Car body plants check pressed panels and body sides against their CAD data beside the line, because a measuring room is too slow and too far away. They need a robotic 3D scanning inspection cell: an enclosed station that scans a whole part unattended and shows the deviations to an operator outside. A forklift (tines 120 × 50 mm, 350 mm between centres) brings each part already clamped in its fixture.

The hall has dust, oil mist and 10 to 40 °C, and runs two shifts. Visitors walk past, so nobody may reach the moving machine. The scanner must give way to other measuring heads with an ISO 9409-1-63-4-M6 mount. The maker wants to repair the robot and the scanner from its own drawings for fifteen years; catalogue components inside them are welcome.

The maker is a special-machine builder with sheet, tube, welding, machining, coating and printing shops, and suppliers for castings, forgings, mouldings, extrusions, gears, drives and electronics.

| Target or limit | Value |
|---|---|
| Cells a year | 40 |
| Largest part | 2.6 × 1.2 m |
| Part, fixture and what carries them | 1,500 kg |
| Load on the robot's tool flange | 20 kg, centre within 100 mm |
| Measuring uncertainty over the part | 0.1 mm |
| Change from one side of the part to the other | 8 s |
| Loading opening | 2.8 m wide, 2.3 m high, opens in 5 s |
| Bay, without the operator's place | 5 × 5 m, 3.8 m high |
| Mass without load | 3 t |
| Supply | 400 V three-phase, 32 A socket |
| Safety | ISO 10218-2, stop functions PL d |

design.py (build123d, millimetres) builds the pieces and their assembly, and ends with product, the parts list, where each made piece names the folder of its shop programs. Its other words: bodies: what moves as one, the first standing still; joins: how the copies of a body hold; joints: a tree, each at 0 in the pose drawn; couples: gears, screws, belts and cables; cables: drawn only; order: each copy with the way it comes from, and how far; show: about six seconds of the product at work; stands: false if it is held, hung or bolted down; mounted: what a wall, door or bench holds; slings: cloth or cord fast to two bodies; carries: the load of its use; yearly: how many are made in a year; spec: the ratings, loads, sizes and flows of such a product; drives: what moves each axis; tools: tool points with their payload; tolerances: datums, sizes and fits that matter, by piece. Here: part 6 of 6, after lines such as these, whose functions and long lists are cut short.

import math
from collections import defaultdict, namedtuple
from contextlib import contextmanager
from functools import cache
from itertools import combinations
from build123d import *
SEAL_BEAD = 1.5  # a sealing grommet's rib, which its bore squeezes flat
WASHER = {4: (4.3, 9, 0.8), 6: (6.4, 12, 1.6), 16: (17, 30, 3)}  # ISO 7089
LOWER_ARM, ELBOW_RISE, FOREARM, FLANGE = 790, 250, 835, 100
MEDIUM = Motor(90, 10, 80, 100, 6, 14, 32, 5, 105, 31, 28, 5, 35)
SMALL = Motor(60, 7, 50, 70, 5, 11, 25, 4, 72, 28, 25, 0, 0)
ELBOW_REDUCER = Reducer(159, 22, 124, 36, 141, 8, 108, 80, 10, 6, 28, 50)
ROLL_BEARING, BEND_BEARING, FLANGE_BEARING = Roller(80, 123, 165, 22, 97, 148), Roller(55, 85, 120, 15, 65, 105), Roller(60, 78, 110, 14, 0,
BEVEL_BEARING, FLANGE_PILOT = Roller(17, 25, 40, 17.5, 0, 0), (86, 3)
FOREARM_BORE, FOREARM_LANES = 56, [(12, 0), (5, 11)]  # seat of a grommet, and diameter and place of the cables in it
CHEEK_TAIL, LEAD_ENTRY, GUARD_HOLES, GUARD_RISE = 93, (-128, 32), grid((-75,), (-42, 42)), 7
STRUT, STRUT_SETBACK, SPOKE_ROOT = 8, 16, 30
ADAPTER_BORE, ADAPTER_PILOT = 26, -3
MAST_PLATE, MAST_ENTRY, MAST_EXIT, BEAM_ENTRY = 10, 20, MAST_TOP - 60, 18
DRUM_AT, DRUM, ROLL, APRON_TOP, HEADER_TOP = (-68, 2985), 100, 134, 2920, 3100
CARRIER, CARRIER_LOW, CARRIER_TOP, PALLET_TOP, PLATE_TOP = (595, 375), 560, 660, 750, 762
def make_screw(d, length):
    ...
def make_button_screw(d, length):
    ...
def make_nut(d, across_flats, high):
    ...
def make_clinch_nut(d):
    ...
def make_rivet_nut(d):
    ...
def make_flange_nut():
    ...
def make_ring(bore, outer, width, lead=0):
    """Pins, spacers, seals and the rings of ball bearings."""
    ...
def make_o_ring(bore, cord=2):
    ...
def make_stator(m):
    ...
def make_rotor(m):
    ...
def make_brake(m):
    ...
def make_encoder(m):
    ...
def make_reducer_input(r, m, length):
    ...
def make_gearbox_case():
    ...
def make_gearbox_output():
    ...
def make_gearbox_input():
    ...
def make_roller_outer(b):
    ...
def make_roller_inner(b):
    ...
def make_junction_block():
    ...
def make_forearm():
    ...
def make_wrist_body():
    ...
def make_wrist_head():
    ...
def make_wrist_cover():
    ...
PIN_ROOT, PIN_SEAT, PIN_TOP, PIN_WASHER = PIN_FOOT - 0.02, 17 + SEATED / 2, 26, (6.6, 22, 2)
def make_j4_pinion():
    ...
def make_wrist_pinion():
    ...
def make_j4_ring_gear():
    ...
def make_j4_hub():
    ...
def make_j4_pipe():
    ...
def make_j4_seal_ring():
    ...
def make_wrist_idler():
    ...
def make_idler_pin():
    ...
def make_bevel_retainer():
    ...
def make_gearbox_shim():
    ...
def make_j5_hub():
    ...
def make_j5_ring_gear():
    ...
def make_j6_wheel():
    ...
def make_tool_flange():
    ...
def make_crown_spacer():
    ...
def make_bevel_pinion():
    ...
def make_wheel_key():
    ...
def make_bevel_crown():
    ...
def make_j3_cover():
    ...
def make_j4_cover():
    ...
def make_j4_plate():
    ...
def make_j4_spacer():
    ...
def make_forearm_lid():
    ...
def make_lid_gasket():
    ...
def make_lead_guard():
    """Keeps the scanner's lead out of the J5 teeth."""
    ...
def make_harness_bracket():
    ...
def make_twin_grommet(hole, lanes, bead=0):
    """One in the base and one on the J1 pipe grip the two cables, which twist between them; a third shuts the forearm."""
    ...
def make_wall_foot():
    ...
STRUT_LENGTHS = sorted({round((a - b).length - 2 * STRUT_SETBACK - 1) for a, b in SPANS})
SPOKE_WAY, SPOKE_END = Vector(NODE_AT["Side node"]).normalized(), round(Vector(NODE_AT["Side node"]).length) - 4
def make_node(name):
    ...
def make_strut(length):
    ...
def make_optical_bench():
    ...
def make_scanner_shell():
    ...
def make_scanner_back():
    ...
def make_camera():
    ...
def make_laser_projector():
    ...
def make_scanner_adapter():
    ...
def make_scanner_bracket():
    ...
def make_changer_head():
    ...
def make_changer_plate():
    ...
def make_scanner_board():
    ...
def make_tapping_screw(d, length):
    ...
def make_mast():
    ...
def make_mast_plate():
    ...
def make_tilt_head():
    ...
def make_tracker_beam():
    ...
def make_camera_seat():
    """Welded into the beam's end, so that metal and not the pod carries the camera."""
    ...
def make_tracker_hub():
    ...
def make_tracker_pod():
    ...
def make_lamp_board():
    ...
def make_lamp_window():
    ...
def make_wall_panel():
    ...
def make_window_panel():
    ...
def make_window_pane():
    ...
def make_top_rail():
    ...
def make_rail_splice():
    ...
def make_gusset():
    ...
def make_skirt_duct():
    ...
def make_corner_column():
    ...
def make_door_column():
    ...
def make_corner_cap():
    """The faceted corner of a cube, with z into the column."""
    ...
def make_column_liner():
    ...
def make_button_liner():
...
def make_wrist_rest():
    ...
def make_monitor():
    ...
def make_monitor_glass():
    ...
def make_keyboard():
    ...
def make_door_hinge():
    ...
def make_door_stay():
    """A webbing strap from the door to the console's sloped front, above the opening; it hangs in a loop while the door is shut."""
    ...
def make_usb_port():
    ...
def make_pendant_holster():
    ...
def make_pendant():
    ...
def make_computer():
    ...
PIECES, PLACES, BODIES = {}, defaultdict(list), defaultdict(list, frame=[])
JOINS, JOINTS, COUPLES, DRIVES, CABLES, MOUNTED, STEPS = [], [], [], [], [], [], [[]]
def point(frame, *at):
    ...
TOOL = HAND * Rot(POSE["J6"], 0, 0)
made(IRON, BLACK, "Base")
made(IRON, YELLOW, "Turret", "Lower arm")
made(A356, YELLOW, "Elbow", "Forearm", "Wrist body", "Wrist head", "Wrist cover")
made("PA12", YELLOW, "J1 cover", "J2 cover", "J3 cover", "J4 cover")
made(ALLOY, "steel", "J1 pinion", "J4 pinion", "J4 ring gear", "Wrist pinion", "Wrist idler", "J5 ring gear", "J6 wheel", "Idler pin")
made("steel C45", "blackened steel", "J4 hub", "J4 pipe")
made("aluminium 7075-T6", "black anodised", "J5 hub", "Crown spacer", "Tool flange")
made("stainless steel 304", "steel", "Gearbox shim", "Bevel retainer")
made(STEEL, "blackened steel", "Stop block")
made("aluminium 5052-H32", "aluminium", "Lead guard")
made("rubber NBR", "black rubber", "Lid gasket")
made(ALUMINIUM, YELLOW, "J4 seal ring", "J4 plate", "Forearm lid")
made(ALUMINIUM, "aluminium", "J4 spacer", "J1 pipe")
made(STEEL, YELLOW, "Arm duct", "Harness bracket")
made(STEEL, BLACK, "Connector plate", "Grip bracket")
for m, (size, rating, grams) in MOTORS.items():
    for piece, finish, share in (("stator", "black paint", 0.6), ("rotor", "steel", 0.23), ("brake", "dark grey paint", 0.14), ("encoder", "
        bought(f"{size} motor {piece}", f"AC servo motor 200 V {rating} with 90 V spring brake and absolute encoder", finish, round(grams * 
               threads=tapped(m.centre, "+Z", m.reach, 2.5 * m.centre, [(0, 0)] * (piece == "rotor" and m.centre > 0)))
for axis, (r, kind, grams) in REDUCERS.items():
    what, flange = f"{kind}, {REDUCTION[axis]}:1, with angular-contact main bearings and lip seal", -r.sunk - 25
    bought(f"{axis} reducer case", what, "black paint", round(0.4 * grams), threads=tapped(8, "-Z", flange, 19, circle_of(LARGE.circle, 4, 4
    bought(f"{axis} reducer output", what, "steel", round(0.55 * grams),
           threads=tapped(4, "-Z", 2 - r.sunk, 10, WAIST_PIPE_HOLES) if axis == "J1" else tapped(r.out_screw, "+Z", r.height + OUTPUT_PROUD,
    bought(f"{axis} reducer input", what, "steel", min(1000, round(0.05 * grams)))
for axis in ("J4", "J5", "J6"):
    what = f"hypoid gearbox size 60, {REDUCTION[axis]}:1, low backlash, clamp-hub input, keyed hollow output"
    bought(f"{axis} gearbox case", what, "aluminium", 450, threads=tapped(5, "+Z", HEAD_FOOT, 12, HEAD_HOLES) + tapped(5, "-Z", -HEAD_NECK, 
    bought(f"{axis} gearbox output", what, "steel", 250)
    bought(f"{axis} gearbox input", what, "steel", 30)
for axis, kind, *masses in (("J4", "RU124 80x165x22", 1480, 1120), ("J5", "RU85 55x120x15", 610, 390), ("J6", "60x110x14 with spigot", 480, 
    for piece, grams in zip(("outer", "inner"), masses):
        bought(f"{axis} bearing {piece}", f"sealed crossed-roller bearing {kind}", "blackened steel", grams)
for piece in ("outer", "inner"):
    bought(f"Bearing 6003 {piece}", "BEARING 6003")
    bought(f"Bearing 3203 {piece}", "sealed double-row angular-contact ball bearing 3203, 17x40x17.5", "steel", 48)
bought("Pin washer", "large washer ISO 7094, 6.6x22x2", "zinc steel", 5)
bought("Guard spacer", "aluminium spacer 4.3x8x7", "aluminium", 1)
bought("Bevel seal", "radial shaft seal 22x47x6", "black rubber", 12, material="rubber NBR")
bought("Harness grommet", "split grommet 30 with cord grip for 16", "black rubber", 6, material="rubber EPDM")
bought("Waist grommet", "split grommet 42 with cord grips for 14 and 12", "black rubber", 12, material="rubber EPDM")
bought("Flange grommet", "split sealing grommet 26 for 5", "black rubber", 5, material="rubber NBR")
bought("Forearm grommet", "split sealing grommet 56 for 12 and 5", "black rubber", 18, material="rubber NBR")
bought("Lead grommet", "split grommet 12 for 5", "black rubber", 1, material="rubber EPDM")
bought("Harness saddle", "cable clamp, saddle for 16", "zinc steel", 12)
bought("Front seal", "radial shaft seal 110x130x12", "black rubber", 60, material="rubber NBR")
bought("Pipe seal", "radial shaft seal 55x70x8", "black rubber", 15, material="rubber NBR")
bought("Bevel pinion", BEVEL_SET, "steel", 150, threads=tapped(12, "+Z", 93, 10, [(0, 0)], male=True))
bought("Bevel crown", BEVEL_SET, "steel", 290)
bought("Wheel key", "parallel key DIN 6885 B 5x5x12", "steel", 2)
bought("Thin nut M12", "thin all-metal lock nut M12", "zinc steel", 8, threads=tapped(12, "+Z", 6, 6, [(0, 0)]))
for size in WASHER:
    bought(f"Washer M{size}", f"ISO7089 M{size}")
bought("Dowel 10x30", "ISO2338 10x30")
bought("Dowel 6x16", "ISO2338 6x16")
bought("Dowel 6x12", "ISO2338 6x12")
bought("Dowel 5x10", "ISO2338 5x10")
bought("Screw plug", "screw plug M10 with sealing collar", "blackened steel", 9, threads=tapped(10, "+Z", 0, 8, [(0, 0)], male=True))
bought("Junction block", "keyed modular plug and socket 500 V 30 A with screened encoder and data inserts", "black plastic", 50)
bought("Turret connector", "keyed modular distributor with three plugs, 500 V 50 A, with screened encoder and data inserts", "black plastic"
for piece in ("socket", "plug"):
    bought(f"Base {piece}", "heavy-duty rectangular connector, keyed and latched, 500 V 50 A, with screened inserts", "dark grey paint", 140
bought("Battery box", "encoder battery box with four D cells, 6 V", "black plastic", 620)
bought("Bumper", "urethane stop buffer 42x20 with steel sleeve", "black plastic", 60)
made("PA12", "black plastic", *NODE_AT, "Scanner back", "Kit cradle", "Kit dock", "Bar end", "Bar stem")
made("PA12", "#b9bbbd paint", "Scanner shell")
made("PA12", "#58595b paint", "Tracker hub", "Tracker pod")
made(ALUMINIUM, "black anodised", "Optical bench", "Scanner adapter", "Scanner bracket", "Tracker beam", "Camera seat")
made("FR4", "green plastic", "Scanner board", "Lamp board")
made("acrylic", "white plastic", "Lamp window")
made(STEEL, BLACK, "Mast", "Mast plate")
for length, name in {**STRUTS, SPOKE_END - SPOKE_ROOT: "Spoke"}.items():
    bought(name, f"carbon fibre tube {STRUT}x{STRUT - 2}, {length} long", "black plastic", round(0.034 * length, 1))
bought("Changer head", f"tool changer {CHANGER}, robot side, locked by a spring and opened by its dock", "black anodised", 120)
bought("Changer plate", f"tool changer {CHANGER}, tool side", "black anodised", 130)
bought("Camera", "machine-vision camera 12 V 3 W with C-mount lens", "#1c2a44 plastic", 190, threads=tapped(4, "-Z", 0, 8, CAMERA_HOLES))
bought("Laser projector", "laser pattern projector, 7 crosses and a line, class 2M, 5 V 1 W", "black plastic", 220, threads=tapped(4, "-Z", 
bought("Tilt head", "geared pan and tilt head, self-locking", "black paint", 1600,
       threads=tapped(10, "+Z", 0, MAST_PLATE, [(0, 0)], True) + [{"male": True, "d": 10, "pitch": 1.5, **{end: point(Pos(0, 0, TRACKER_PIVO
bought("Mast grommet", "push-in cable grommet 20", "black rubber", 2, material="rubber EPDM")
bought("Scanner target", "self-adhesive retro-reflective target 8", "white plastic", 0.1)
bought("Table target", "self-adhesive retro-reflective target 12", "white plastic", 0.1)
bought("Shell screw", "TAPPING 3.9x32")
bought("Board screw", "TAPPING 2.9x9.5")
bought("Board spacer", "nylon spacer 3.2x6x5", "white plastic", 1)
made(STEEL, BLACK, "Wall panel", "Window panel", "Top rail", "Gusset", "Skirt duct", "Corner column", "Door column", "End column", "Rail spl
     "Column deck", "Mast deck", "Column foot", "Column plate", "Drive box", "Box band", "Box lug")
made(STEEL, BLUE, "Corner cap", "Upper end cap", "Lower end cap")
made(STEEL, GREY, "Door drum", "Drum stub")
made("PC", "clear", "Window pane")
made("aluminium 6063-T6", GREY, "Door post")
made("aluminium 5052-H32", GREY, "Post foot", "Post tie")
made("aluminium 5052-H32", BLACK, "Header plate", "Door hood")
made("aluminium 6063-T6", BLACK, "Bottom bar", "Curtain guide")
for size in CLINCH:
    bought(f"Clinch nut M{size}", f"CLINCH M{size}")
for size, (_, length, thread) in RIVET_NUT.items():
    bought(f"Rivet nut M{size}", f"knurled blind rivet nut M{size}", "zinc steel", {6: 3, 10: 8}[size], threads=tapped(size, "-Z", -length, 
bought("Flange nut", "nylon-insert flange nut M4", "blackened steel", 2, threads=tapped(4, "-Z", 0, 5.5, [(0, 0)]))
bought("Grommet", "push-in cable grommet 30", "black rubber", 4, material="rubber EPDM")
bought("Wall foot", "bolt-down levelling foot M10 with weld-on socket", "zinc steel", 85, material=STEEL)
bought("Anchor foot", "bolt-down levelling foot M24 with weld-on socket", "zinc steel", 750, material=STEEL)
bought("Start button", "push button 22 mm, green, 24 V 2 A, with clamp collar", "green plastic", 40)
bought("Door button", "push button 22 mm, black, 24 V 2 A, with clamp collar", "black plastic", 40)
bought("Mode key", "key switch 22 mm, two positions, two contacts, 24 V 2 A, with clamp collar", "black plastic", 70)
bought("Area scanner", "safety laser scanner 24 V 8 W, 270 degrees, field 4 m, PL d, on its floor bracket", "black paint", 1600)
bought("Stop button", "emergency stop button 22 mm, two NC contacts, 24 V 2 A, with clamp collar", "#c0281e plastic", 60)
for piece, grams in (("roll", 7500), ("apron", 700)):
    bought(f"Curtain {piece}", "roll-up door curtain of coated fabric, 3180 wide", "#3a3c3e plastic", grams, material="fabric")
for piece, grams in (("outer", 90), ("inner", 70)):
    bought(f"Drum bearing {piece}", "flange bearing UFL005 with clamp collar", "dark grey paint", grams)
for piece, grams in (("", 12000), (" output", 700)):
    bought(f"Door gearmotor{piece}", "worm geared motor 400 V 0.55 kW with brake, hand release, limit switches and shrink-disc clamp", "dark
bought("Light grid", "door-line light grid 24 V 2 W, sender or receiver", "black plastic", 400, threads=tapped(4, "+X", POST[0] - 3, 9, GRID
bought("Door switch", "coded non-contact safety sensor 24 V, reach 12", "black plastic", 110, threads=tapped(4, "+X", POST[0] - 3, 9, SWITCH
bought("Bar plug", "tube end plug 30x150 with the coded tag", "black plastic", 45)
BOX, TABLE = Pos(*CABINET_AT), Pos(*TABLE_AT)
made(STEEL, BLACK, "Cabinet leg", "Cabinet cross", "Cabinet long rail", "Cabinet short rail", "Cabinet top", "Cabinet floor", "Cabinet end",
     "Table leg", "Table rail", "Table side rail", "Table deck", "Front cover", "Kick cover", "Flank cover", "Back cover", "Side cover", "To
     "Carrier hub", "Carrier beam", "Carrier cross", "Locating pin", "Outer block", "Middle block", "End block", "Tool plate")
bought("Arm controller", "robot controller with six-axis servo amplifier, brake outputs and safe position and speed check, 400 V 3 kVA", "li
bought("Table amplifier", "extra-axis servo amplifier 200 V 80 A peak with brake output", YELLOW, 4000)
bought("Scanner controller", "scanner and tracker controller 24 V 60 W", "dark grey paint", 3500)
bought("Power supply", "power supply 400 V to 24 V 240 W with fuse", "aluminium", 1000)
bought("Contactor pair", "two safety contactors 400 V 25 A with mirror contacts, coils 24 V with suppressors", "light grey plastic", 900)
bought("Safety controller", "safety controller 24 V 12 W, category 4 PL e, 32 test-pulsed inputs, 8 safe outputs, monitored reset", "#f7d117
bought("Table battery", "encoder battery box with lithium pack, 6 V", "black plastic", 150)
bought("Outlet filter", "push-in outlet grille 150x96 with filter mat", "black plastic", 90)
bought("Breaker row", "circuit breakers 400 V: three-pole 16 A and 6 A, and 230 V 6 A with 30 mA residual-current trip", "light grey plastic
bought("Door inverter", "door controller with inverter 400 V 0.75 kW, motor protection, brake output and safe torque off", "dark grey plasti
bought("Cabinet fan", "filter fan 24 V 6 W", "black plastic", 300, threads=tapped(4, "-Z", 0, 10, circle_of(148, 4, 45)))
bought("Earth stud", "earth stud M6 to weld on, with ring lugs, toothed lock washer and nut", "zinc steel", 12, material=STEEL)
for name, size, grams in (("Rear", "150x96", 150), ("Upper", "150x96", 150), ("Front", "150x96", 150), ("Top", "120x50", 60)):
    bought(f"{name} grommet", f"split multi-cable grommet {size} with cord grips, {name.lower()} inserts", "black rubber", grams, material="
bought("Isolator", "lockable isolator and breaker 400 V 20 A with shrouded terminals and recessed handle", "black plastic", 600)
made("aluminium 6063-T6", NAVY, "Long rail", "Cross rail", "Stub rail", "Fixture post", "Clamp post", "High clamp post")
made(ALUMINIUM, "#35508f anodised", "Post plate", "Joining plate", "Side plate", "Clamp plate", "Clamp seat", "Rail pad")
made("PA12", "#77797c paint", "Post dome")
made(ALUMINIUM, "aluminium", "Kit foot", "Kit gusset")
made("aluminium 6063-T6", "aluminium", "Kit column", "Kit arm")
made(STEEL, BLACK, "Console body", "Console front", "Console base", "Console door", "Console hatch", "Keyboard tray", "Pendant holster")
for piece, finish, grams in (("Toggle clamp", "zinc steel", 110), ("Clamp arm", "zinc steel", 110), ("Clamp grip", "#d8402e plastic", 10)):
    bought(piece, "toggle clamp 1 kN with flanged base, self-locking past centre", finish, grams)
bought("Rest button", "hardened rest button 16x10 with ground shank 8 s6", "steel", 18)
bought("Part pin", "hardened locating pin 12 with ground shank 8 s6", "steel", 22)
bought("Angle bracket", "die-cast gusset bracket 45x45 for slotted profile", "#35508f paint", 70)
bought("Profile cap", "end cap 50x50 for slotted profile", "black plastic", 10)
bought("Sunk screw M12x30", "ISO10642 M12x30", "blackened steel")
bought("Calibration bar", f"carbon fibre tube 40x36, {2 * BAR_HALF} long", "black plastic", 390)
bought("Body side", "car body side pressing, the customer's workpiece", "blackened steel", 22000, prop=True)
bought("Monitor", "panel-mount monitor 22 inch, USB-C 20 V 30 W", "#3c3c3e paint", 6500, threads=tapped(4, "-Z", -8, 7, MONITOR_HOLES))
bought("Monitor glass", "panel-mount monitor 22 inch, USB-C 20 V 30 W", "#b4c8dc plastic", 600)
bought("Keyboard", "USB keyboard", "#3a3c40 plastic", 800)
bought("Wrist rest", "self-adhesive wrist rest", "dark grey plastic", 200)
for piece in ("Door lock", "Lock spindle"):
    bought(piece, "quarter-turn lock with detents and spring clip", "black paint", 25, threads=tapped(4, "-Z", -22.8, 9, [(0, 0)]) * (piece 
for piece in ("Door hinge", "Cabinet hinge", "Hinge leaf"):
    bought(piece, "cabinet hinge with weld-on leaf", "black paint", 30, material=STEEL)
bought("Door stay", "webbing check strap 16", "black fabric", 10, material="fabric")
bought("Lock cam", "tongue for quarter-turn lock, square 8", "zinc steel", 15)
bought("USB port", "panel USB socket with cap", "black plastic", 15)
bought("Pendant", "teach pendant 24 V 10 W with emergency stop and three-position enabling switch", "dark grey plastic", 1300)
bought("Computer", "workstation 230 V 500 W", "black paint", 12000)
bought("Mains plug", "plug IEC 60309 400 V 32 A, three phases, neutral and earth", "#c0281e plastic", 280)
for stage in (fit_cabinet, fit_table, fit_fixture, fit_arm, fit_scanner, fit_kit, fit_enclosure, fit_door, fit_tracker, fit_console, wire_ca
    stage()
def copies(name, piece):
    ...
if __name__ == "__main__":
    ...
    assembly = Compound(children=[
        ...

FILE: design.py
        *copies("Harness bracket", make_harness_bracket()),  # Harness bracket
        *copies("Screw M5x12", make_screw(5, 12)),  # Screw M5x12
        *copies("Dowel 5x10", make_ring(0, 5, 10, 0.5)),  # Dowel 5x10
        *copies("J4 gearbox case", make_gearbox_case()),  # J4 gearbox case
        *copies("J4 gearbox output", make_gearbox_output()),  # J4 gearbox output
        *copies("J4 gearbox input", make_gearbox_input()),  # J4 gearbox input
        *copies("J4 pinion", make_j4_pinion()),  # J4 pinion
        *copies("Small motor stator", make_stator(SMALL)),  # Small motor stator
        *copies("Small motor brake", make_brake(SMALL)),  # Small motor brake
        *copies("Small motor encoder", make_encoder(SMALL)),  # Small motor encoder
        *copies("Small motor rotor", make_rotor(SMALL)),  # Small motor rotor
        *copies("J4 spacer", make_j4_spacer()),  # J4 spacer
        *copies("J4 plate", make_j4_plate()),  # J4 plate
        *copies("Screw M5x55", make_screw(5, 55)),  # Screw M5x55
        *copies("Screw M10x45", make_screw(10, 45)),  # Screw M10x45
        *copies("O ring 80", make_o_ring(80)),  # O ring 80
        *copies("Medium motor stator", make_stator(MEDIUM)),  # Medium motor stator
        *copies("Medium motor brake", make_brake(MEDIUM)),  # Medium motor brake
        *copies("Medium motor encoder", make_encoder(MEDIUM)),  # Medium motor encoder
        *copies("Medium motor rotor", make_rotor(MEDIUM)),  # Medium motor rotor
        *copies("J3 reducer input", make_reducer_input(ELBOW_REDUCER, MEDIUM, 85)),  # J3 reducer input
        *copies("Screw M5x35", make_screw(5, 35)),  # Screw M5x35
        *copies("Screw M6x22", make_screw(6, 22)),  # Screw M6x22
        *copies("Junction block", make_junction_block()),  # Junction block
        *copies("J4 cover", make_j4_cover()),  # J4 cover
        *copies("Lead grommet", make_grommet(12, 5)),  # Lead grommet
        *copies("Screw M4x55", make_screw(4, 55)),  # Screw M4x55
        *copies("J3 cover", make_j3_cover()),  # J3 cover
        *copies("J4 ring gear", make_j4_ring_gear()),  # J4 ring gear
        *copies("J4 pipe", make_j4_pipe()),  # J4 pipe
        *copies("J4 bearing outer", make_roller_outer(ROLL_BEARING)),  # J4 bearing outer
        *copies("J4 bearing inner", make_roller_inner(ROLL_BEARING)),  # J4 bearing inner
        *copies("J4 seal ring", make_j4_seal_ring()),  # J4 seal ring
        *copies("Screw M5x40", make_screw(5, 40)),  # Screw M5x40
        *copies("Front seal", make_ring(109.8, 130, 12, 0.5)),  # Front seal
        *copies("J4 hub", make_j4_hub()),  # J4 hub
        *copies("Forearm", make_forearm()),  # Forearm
        *copies("Button screw M4x6", make_button_screw(4, 6)),  # Button screw M4x6
        *copies("Screw M5x60", make_screw(5, 60)),  # Screw M5x60
        *copies("Forearm grommet", make_twin_grommet(FOREARM_BORE, FOREARM_LANES, SEAL_BEAD)),  # Forearm grommet
        *copies("Dowel 6x16", make_ring(0, 6, 16, 0.5)),  # Dowel 6x16
        *copies("Wrist body", make_wrist_body()),  # Wrist body
        *copies("J5 gearbox case", make_gearbox_case()),  # J5 gearbox case
        *copies("J5 gearbox output", make_gearbox_output()),  # J5 gearbox output
        *copies("J5 gearbox input", make_gearbox_input()),  # J5 gearbox input
        *copies("Wrist pinion", make_wrist_pinion()),  # Wrist pinion
        *copies("Gearbox shim", make_gearbox_shim()),  # Gearbox shim
        *copies("J6 gearbox case", make_gearbox_case()),  # J6 gearbox case
        *copies("J6 gearbox output", make_gearbox_output()),  # J6 gearbox output
        *copies("J6 gearbox input", make_gearbox_input()),  # J6 gearbox input
        *copies("Screw M8x140", make_screw(8, 140)),  # Screw M8x140
        *copies("Lid gasket", make_lid_gasket()),  # Lid gasket
        *copies("Forearm lid", make_forearm_lid()),  # Forearm lid
        *copies("Screw M4x10", make_screw(4, 10)),  # Screw M4x10
        *copies("Wrist head", make_wrist_head()),  # Wrist head
        *copies("Bevel seal", make_ring(21.9, 47, 6, 0.5)),  # Bevel seal
        *copies("Bearing 3203 outer", make_roller_outer(BEVEL_BEARING)),  # Bearing 3203 outer
        *copies("Bearing 3203 inner", make_roller_inner(BEVEL_BEARING)),  # Bearing 3203 inner
        *copies("Bevel retainer", make_bevel_retainer()),  # Bevel retainer
        *copies("Button screw M3x8", make_button_screw(3, 8)),  # Button screw M3x8
        *copies("Bevel pinion", make_bevel_pinion()),  # Bevel pinion
        *copies("Wheel key", make_wheel_key()),  # Wheel key
        *copies("J6 wheel", make_j6_wheel()),  # J6 wheel
        *copies("Thin nut M12", make_nut(12, 18, 6)),  # Thin nut M12
        *copies("J5 hub", make_j5_hub()),  # J5 hub
        *copies("J5 bearing outer", make_roller_outer(BEND_BEARING)),  # J5 bearing outer
        *copies("J5 bearing inner", make_roller_inner(BEND_BEARING)),  # J5 bearing inner
        *copies("J5 ring gear", make_j5_ring_gear()),  # J5 ring gear
        *copies("Screw M5x25", make_screw(5, 25)),  # Screw M5x25
        *copies("Idler pin", make_idler_pin()),  # Idler pin
        *copies("Wrist idler", make_wrist_idler()),  # Wrist idler
        *copies("Bearing 6003 outer", make_ring(22.8, 35, 10)),  # Bearing 6003 outer
        *copies("Bearing 6003 inner", make_ring(17, 22.7, 10)),  # Bearing 6003 inner
        *copies("Pin washer", make_ring(*PIN_WASHER)),  # Pin washer
        *copies("Screw M6x50", make_screw(6, 50)),  # Screw M6x50
        *copies("Guard spacer", make_ring(4.3, 8, GUARD_RISE)),  # Guard spacer
        *copies("Lead guard", make_lead_guard()),  # Lead guard
        *copies("Button screw M4x16", make_button_screw(4, 16)),  # Button screw M4x16
        *copies("Wrist cover", make_wrist_cover()),  # Wrist cover
        *copies("Screw M4x16", make_screw(4, 16)),  # Screw M4x16
        *copies("Tool flange", make_tool_flange()),  # Tool flange
        *copies("J6 bearing outer", make_roller_outer(FLANGE_BEARING)),  # J6 bearing outer
        *copies("J6 bearing inner", make_roller_inner(FLANGE_BEARING)),  # J6 bearing inner
        *copies("Crown spacer", make_crown_spacer()),  # Crown spacer
        *copies("Bevel crown", make_bevel_crown()),  # Bevel crown
        *copies("Screw M4x20", make_screw(4, 20)),  # Screw M4x20
        *copies("Screw M5x20", make_screw(5, 20)),  # Screw M5x20
        *copies("Dowel 6x12", make_ring(0, 6, 12, 0.5)),  # Dowel 6x12
        *copies("Scanner adapter", make_scanner_adapter()),  # Scanner adapter
        *copies("Scanner bracket", make_scanner_bracket()),  # Scanner bracket
        *copies("Screw M6x20", make_screw(6, 20)),  # Screw M6x20
        *copies("Flange grommet", make_grommet(ADAPTER_BORE, 5, SEAL_BEAD)),  # Flange grommet
        *copies("Changer head", make_changer_head()),  # Changer head
        *copies("Optical bench", make_optical_bench()),  # Optical bench
        *copies("Camera", make_camera()),  # Camera
        *copies("Board spacer", make_ring(3.2, 6, 5)),  # Board spacer
        *copies("Scanner board", make_scanner_board()),  # Scanner board
        *copies("Screw M3x12", make_screw(3, 12)),  # Screw M3x12
        *copies("Screw M6x30", make_screw(6, 30)),  # Screw M6x30
        *copies("Laser projector", make_laser_projector()),  # Laser projector
        *copies("Scanner shell", make_scanner_shell()),  # Scanner shell
        *copies("Scanner back", make_scanner_back()),  # Scanner back
        *copies("Shell screw", make_tapping_screw(3.9, 32)),  # Shell screw
        *copies("Spoke", make_strut(SPOKE_END - SPOKE_ROOT)),  # Spoke
        *copies("Strut 120", make_strut(STRUT_LENGTHS[3])),  # Strut 120
        *copies("Strut 104", make_strut(STRUT_LENGTHS[1])),  # Strut 104
        *copies("Strut 87", make_strut(STRUT_LENGTHS[0])),  # Strut 87
        *copies("Strut 116", make_strut(STRUT_LENGTHS[2])),  # Strut 116
        *copies("Strut 123", make_strut(STRUT_LENGTHS[4])),  # Strut 123
        *copies("Side node", make_node("Side node")),  # Side node
        *copies("Scanner target", make_ring(0, 8, 0.4)),  # Scanner target
        *copies("Top node", make_node("Top node")),  # Top node
        *copies("Front node", make_node("Front node")),  # Front node
        *copies("Kit foot", make_kit_foot()),  # Kit foot
        *copies("Kit column", make_kit_column()),  # Kit column
        *copies("Kit gusset", make_kit_gusset()),  # Kit gusset
        *copies("Kit arm", make_kit_arm()),  # Kit arm
        *copies("Screw M6x60", make_screw(6, 60)),  # Screw M6x60
        *copies("Kit cradle", make_kit_cradle()),  # Kit cradle
        *copies("Washer M6", make_ring(*WASHER[6])),  # Washer M6
        *copies("Profile cap", make_profile_cap()),  # Profile cap
        *copies("Kit dock", make_kit_dock()),  # Kit dock
        *copies("Screw M6x35", make_screw(6, 35)),  # Screw M6x35
        *copies("Calibration bar", make_calibration_bar()),  # Calibration bar
        *copies("Bar stem", make_bar_stem()),  # Bar stem
        *copies("Changer plate", make_changer_plate()),  # Changer plate
        *copies("Bar end", make_bar_end()),  # Bar end
        *copies("Door column", make_door_column()),  # Door column
        *copies("Clinch nut M6", make_clinch_nut(6)),  # Clinch nut M6
        *copies("Clinch nut M4", make_clinch_nut(4)),  # Clinch nut M4
        *copies("Column deck", make_column_deck()),  # Column deck
        *copies("Column foot", make_column_foot()),  # Column foot
        *copies("Corner cap", make_corner_cap()),  # Corner cap
        *copies("Column plate", make_column_plate()),  # Column plate
        *copies("Grommet", make_grommet()),  # Grommet
        *copies("Start button", make_push_button(28)),  # Start button
        *copies("Stop button", make_push_button(40)),  # Stop button

        *copies("Door button", make_push_button(28)),  # Door button
        *copies("Mode key", make_mode_key()),  # Mode key
        *copies("Button liner", make_button_liner()),  # Button liner
        *copies("Corner column", make_corner_column()),  # Corner column
        *copies("Mast deck", make_mast_deck()),  # Mast deck
        *copies("Mast", make_mast()),  # Mast
        *copies("Mast plate", make_mast_plate()),  # Mast plate
        *copies("Column liner", make_column_liner()),  # Column liner
        *copies("End column", make_end_column()),  # End column
        *copies("Lower end cap", make_lower_end_cap()),  # Lower end cap
        *copies("Upper end cap", make_upper_end_cap()),  # Upper end cap
        *copies("Wall panel", make_wall_panel()),  # Wall panel
        *copies("Gusset", make_gusset()),  # Gusset
        *copies("Top rail", make_top_rail()),  # Top rail
        *copies("Skirt duct", make_skirt_duct()),  # Skirt duct
        *copies("Wall foot", make_wall_foot()),  # Wall foot
        *copies("Screw M6x8", make_screw(6, 8)),  # Screw M6x8
        *copies("Rail splice", make_rail_splice()),  # Rail splice
        *copies("Window panel", make_window_panel()),  # Window panel
        *copies("Window pane", make_window_pane()),  # Window pane
        *copies("Button screw M4x12", make_button_screw(4, 12)),  # Button screw M4x12
        *copies("Flange nut", make_flange_nut()),  # Flange nut
        *copies("Area scanner", make_area_scanner()),  # Area scanner
        *copies("Door hood", make_door_hood()),  # Door hood
        *copies("Header plate", make_header_plate()),  # Header plate
        *copies("Curtain guide", make_curtain_guide()),  # Curtain guide
        *copies("Door drum", make_door_drum()),  # Door drum
        *copies("Drum stub", make_drum_stub()),  # Drum stub
        *copies("Drum bearing outer", make_drum_bearing_outer()),  # Drum bearing outer
        *copies("Drum bearing inner", make_drum_bearing_inner()),  # Drum bearing inner
        *copies("Screw M8x16", make_screw(8, 16)),  # Screw M8x16
        *copies("Curtain roll", make_curtain_roll()),  # Curtain roll
        *copies("Bottom bar", make_bottom_bar()),  # Bottom bar
        *copies("Curtain apron", make_curtain_apron()),  # Curtain apron
        *copies("Bar plug", make_bar_plug()),  # Bar plug
        *copies("Door post", make_door_post()),  # Door post
        *copies("Post foot", make_post_foot()),  # Post foot
        *copies("Post tie", make_post_tie()),  # Post tie
        *copies("Light grid", make_light_grid()),  # Light grid
        *copies("Door switch", make_door_switch()),  # Door switch
        *copies("Door gearmotor", make_door_gearmotor()),  # Door gearmotor
        *copies("Door gearmotor output", make_door_gearmotor_output()),  # Door gearmotor output
        *copies("Screw M8x55", make_screw(8, 55)),  # Screw M8x55
        *copies("Drive box", make_drive_box()),  # Drive box
        *copies("Box band", make_box_band()),  # Box band
        *copies("Box lug", make_box_lug()),  # Box lug
        *copies("Mast grommet", make_grommet(MAST_ENTRY, 14)),  # Mast grommet
        *copies("Tilt head", make_tilt_head()),  # Tilt head
        *copies("Tracker beam", make_tracker_beam()),  # Tracker beam
        *copies("Camera seat", make_camera_seat()),  # Camera seat
        *copies("Rivet nut M10", make_rivet_nut(10)),  # Rivet nut M10
        *copies("Tracker hub", make_tracker_hub()),  # Tracker hub
        *copies("Tracker pod", make_tracker_pod()),  # Tracker pod
        *copies("Lamp board", make_lamp_board()),  # Lamp board
        *copies("Board screw", make_tapping_screw(2.9, 9.5)),  # Board screw
        *copies("Lamp window", make_lamp_window()),  # Lamp window
        *copies("Console base", make_console_base()),  # Console base
        *copies("Console body", make_console_body()),  # Console body
        *copies("Console front", make_console_front()),  # Console front
        *copies("Keyboard tray", make_keyboard_tray()),  # Keyboard tray
        *copies("Pendant holster", make_pendant_holster()),  # Pendant holster
        *copies("Console door", make_console_door()),  # Console door
        *copies("Clinch nut M3", make_clinch_nut(3)),  # Clinch nut M3
        *copies("Door hinge", make_door_hinge()),  # Door hinge
        *copies("Monitor", make_monitor()),  # Monitor
        *copies("Monitor glass", make_monitor_glass()),  # Monitor glass
        *copies("Door stay", make_door_stay()),  # Door stay
        *copies("USB port", make_usb_port()),  # USB port
        *copies("Button screw M3x6", make_button_screw(3, 6)),  # Button screw M3x6
        *copies("Pendant", make_pendant()),  # Pendant
        *copies("Computer", make_computer()),  # Computer
        *copies("Console hatch", make_console_hatch()),  # Console hatch
        *copies("Wrist rest", make_wrist_rest()),  # Wrist rest
        *copies("Keyboard", make_keyboard()),  # Keyboard
        *copies("Mains plug", make_mains_plug()),  # Mains plug
    ])

product = {
    "name": "Robotic 3D scanning inspection cell",
    "yearly": 40,
    "pieces": PIECES,
    "bodies": dict(BODIES),
    "joins": JOINS,
    "joints": JOINTS,
    "couples": COUPLES,
    "slings": [["Door stay-1", "frame", "console door"]],
    "drives": DRIVES,
    "tolerances": {"together": [["Elbow", "J4 plate"], ["J4 spacer", "J4 plate"]]},  # the J4 plate's dowel holes are reamed through with its mates, which then stay a set
    "tools": [{"on": "Tool flange-1", "at": point(TOOL, FLANGE, 0, 0), "payload_kg": 20},
              {"on": "Tool plate-1", "at": point(TABLE, 0, 0, PLATE_TOP), "payload_kg": 1500}],
    # Rails
    #   400 V three-phase, 20 A: mains plug, cable 15, isolator, cable 12, breaker row
    #   400 V, 16 A breaker: cable 12, contactor pair, cable 12, arm controller; 6 A breaker: cable 8, door inverter
    #   200 V servo bus, 80 A peak: arm controller, cable 10 and data cable 5, table amplifier
    #   24 V, 10 A: 6 A breaker, cable 8, power supply; cables 5 to arm controller (3 A), scanner controller (2.5 A) and safety controller (2 A with its sensors and the contactors), cable 4 to the fan
    #   90 V brakes, 1.5 A: brake outputs of arm controller and table amplifier, in the motors' power leads
    #   6 V encoder backup: battery box in the base, cable 3 to the signal socket; table battery, cable 3 to the table amplifier
    #   230 V, 6 A residual-current breaker: cable 8 to the computer, which feeds monitor, keyboard and USB ports; network cable 6 from the scanner controller
    #   earth: cables 4 from studs of the cabinet's floor to isolator, both cabinet doors, table, walls and console; arm and door motor through their power cables
    # Drives; each servo has a power and brake lead and an encoder lead
    #   J1 to J6: arm controller, cables 16 and 12 to the base plugs, cables 14 and 12 up the J1 pipe to the turret connector (50 A)
    #   J1, J2 (40 A peak): leads 8 and 6 from the turret connector
    #   J3 (20 A), J4 (10 A): sleeve 16, with a free loop at J2 and at J3, to the elbow's block, then leads 6 and 5
    #   J5, J6 (10 A): cable 12 through the J4 pipe to the forearm's block, then leads 5
    #   J7 (40 A): table amplifier, leads 12 and 7 under the table's covers
    #   door (1.6 A) with brake and limit switches: door inverter, cable 12 under the walls and up the door column
    # Sensors
    #   scanner: scanner controller, cable 7 to the signal plug, screened pairs and inserts of its own to the elbow, leads 5 through the J4 pipe and the hollow wrist, scanner board; leads 3 to cameras and projector
    #   tracker: scanner controller, two cables 5 up the mast to its cameras; leads 2 from these to the lamp boards
    #   light grid and two door switches: leads 4 to terminals on the door motor, a cable 6 of their own, safety controller
    #   two area scanners, which between them see the floor all round table and cabinet: cables 5, safety controller
    #   zero: the encoders are absolute; J1 to J6 are mastered at their notches, J7 by a pin
    # Stops, all with two channels to the safety controller; cables 5 from it to each contactor (coil and mirror contact), the arm controller and the door inverter
    #   five stop buttons (door column, two inside, console, pendant): the seven servos brake, both contactors drop, and the door inverter's torque goes off
    #   a door that isn't shut, or a person in the light grid or a scanner's field, stops arm and table in the same way; the door doesn't shut on a person or behind one
    #   power returns only when the start button outside is pressed and let go, with both mirror contacts shut
    #   with the mode key on teach, only the pendant moves arm and table, at 250 mm/s at most and while its enabling switch is held half way
    #   a door button inside opens the door, also after a stop; the curtain has no lock, so without power its bar is lifted by hand
    #   the arm controller's safe position check keeps J1 to J3 in range, and arm and scanner 200 inside the walls
    "cables": CABLES,
    "order": STEPS[0],
    "stands": False,
    "mounted": MOUNTED,  # held by the site's floor anchors
    "carries": [{"on": ["Tool plate-1"], "newtons": 12500}],  # 1500 kg, less plate and fixture
    "spec": {"size": [None, None, HEADER_TOP], "grams": 2300000, "volts": 400, "watts": 5000},
    "show": [{"move": {"J1": -14, "J2": -6, "J3": 4, "J4": 25, "J5": 55, "J6": -70}, "seconds": 1.2},
             {"move": {"J1": 14, "J2": -12, "J3": 12, "J4": -25, "J5": 60, "J6": -100}, "seconds": 1.4},
             {"move": {"J1": 0, "J2": -38, "J3": 8, "J4": 0, "J5": 85, "J6": -78}, "seconds": 1},
             {"move": {"J7": 180}, "seconds": 2.4},
             {"move": {"J2": -12, "J3": 6, "J5": 60}, "seconds": 1}],
}
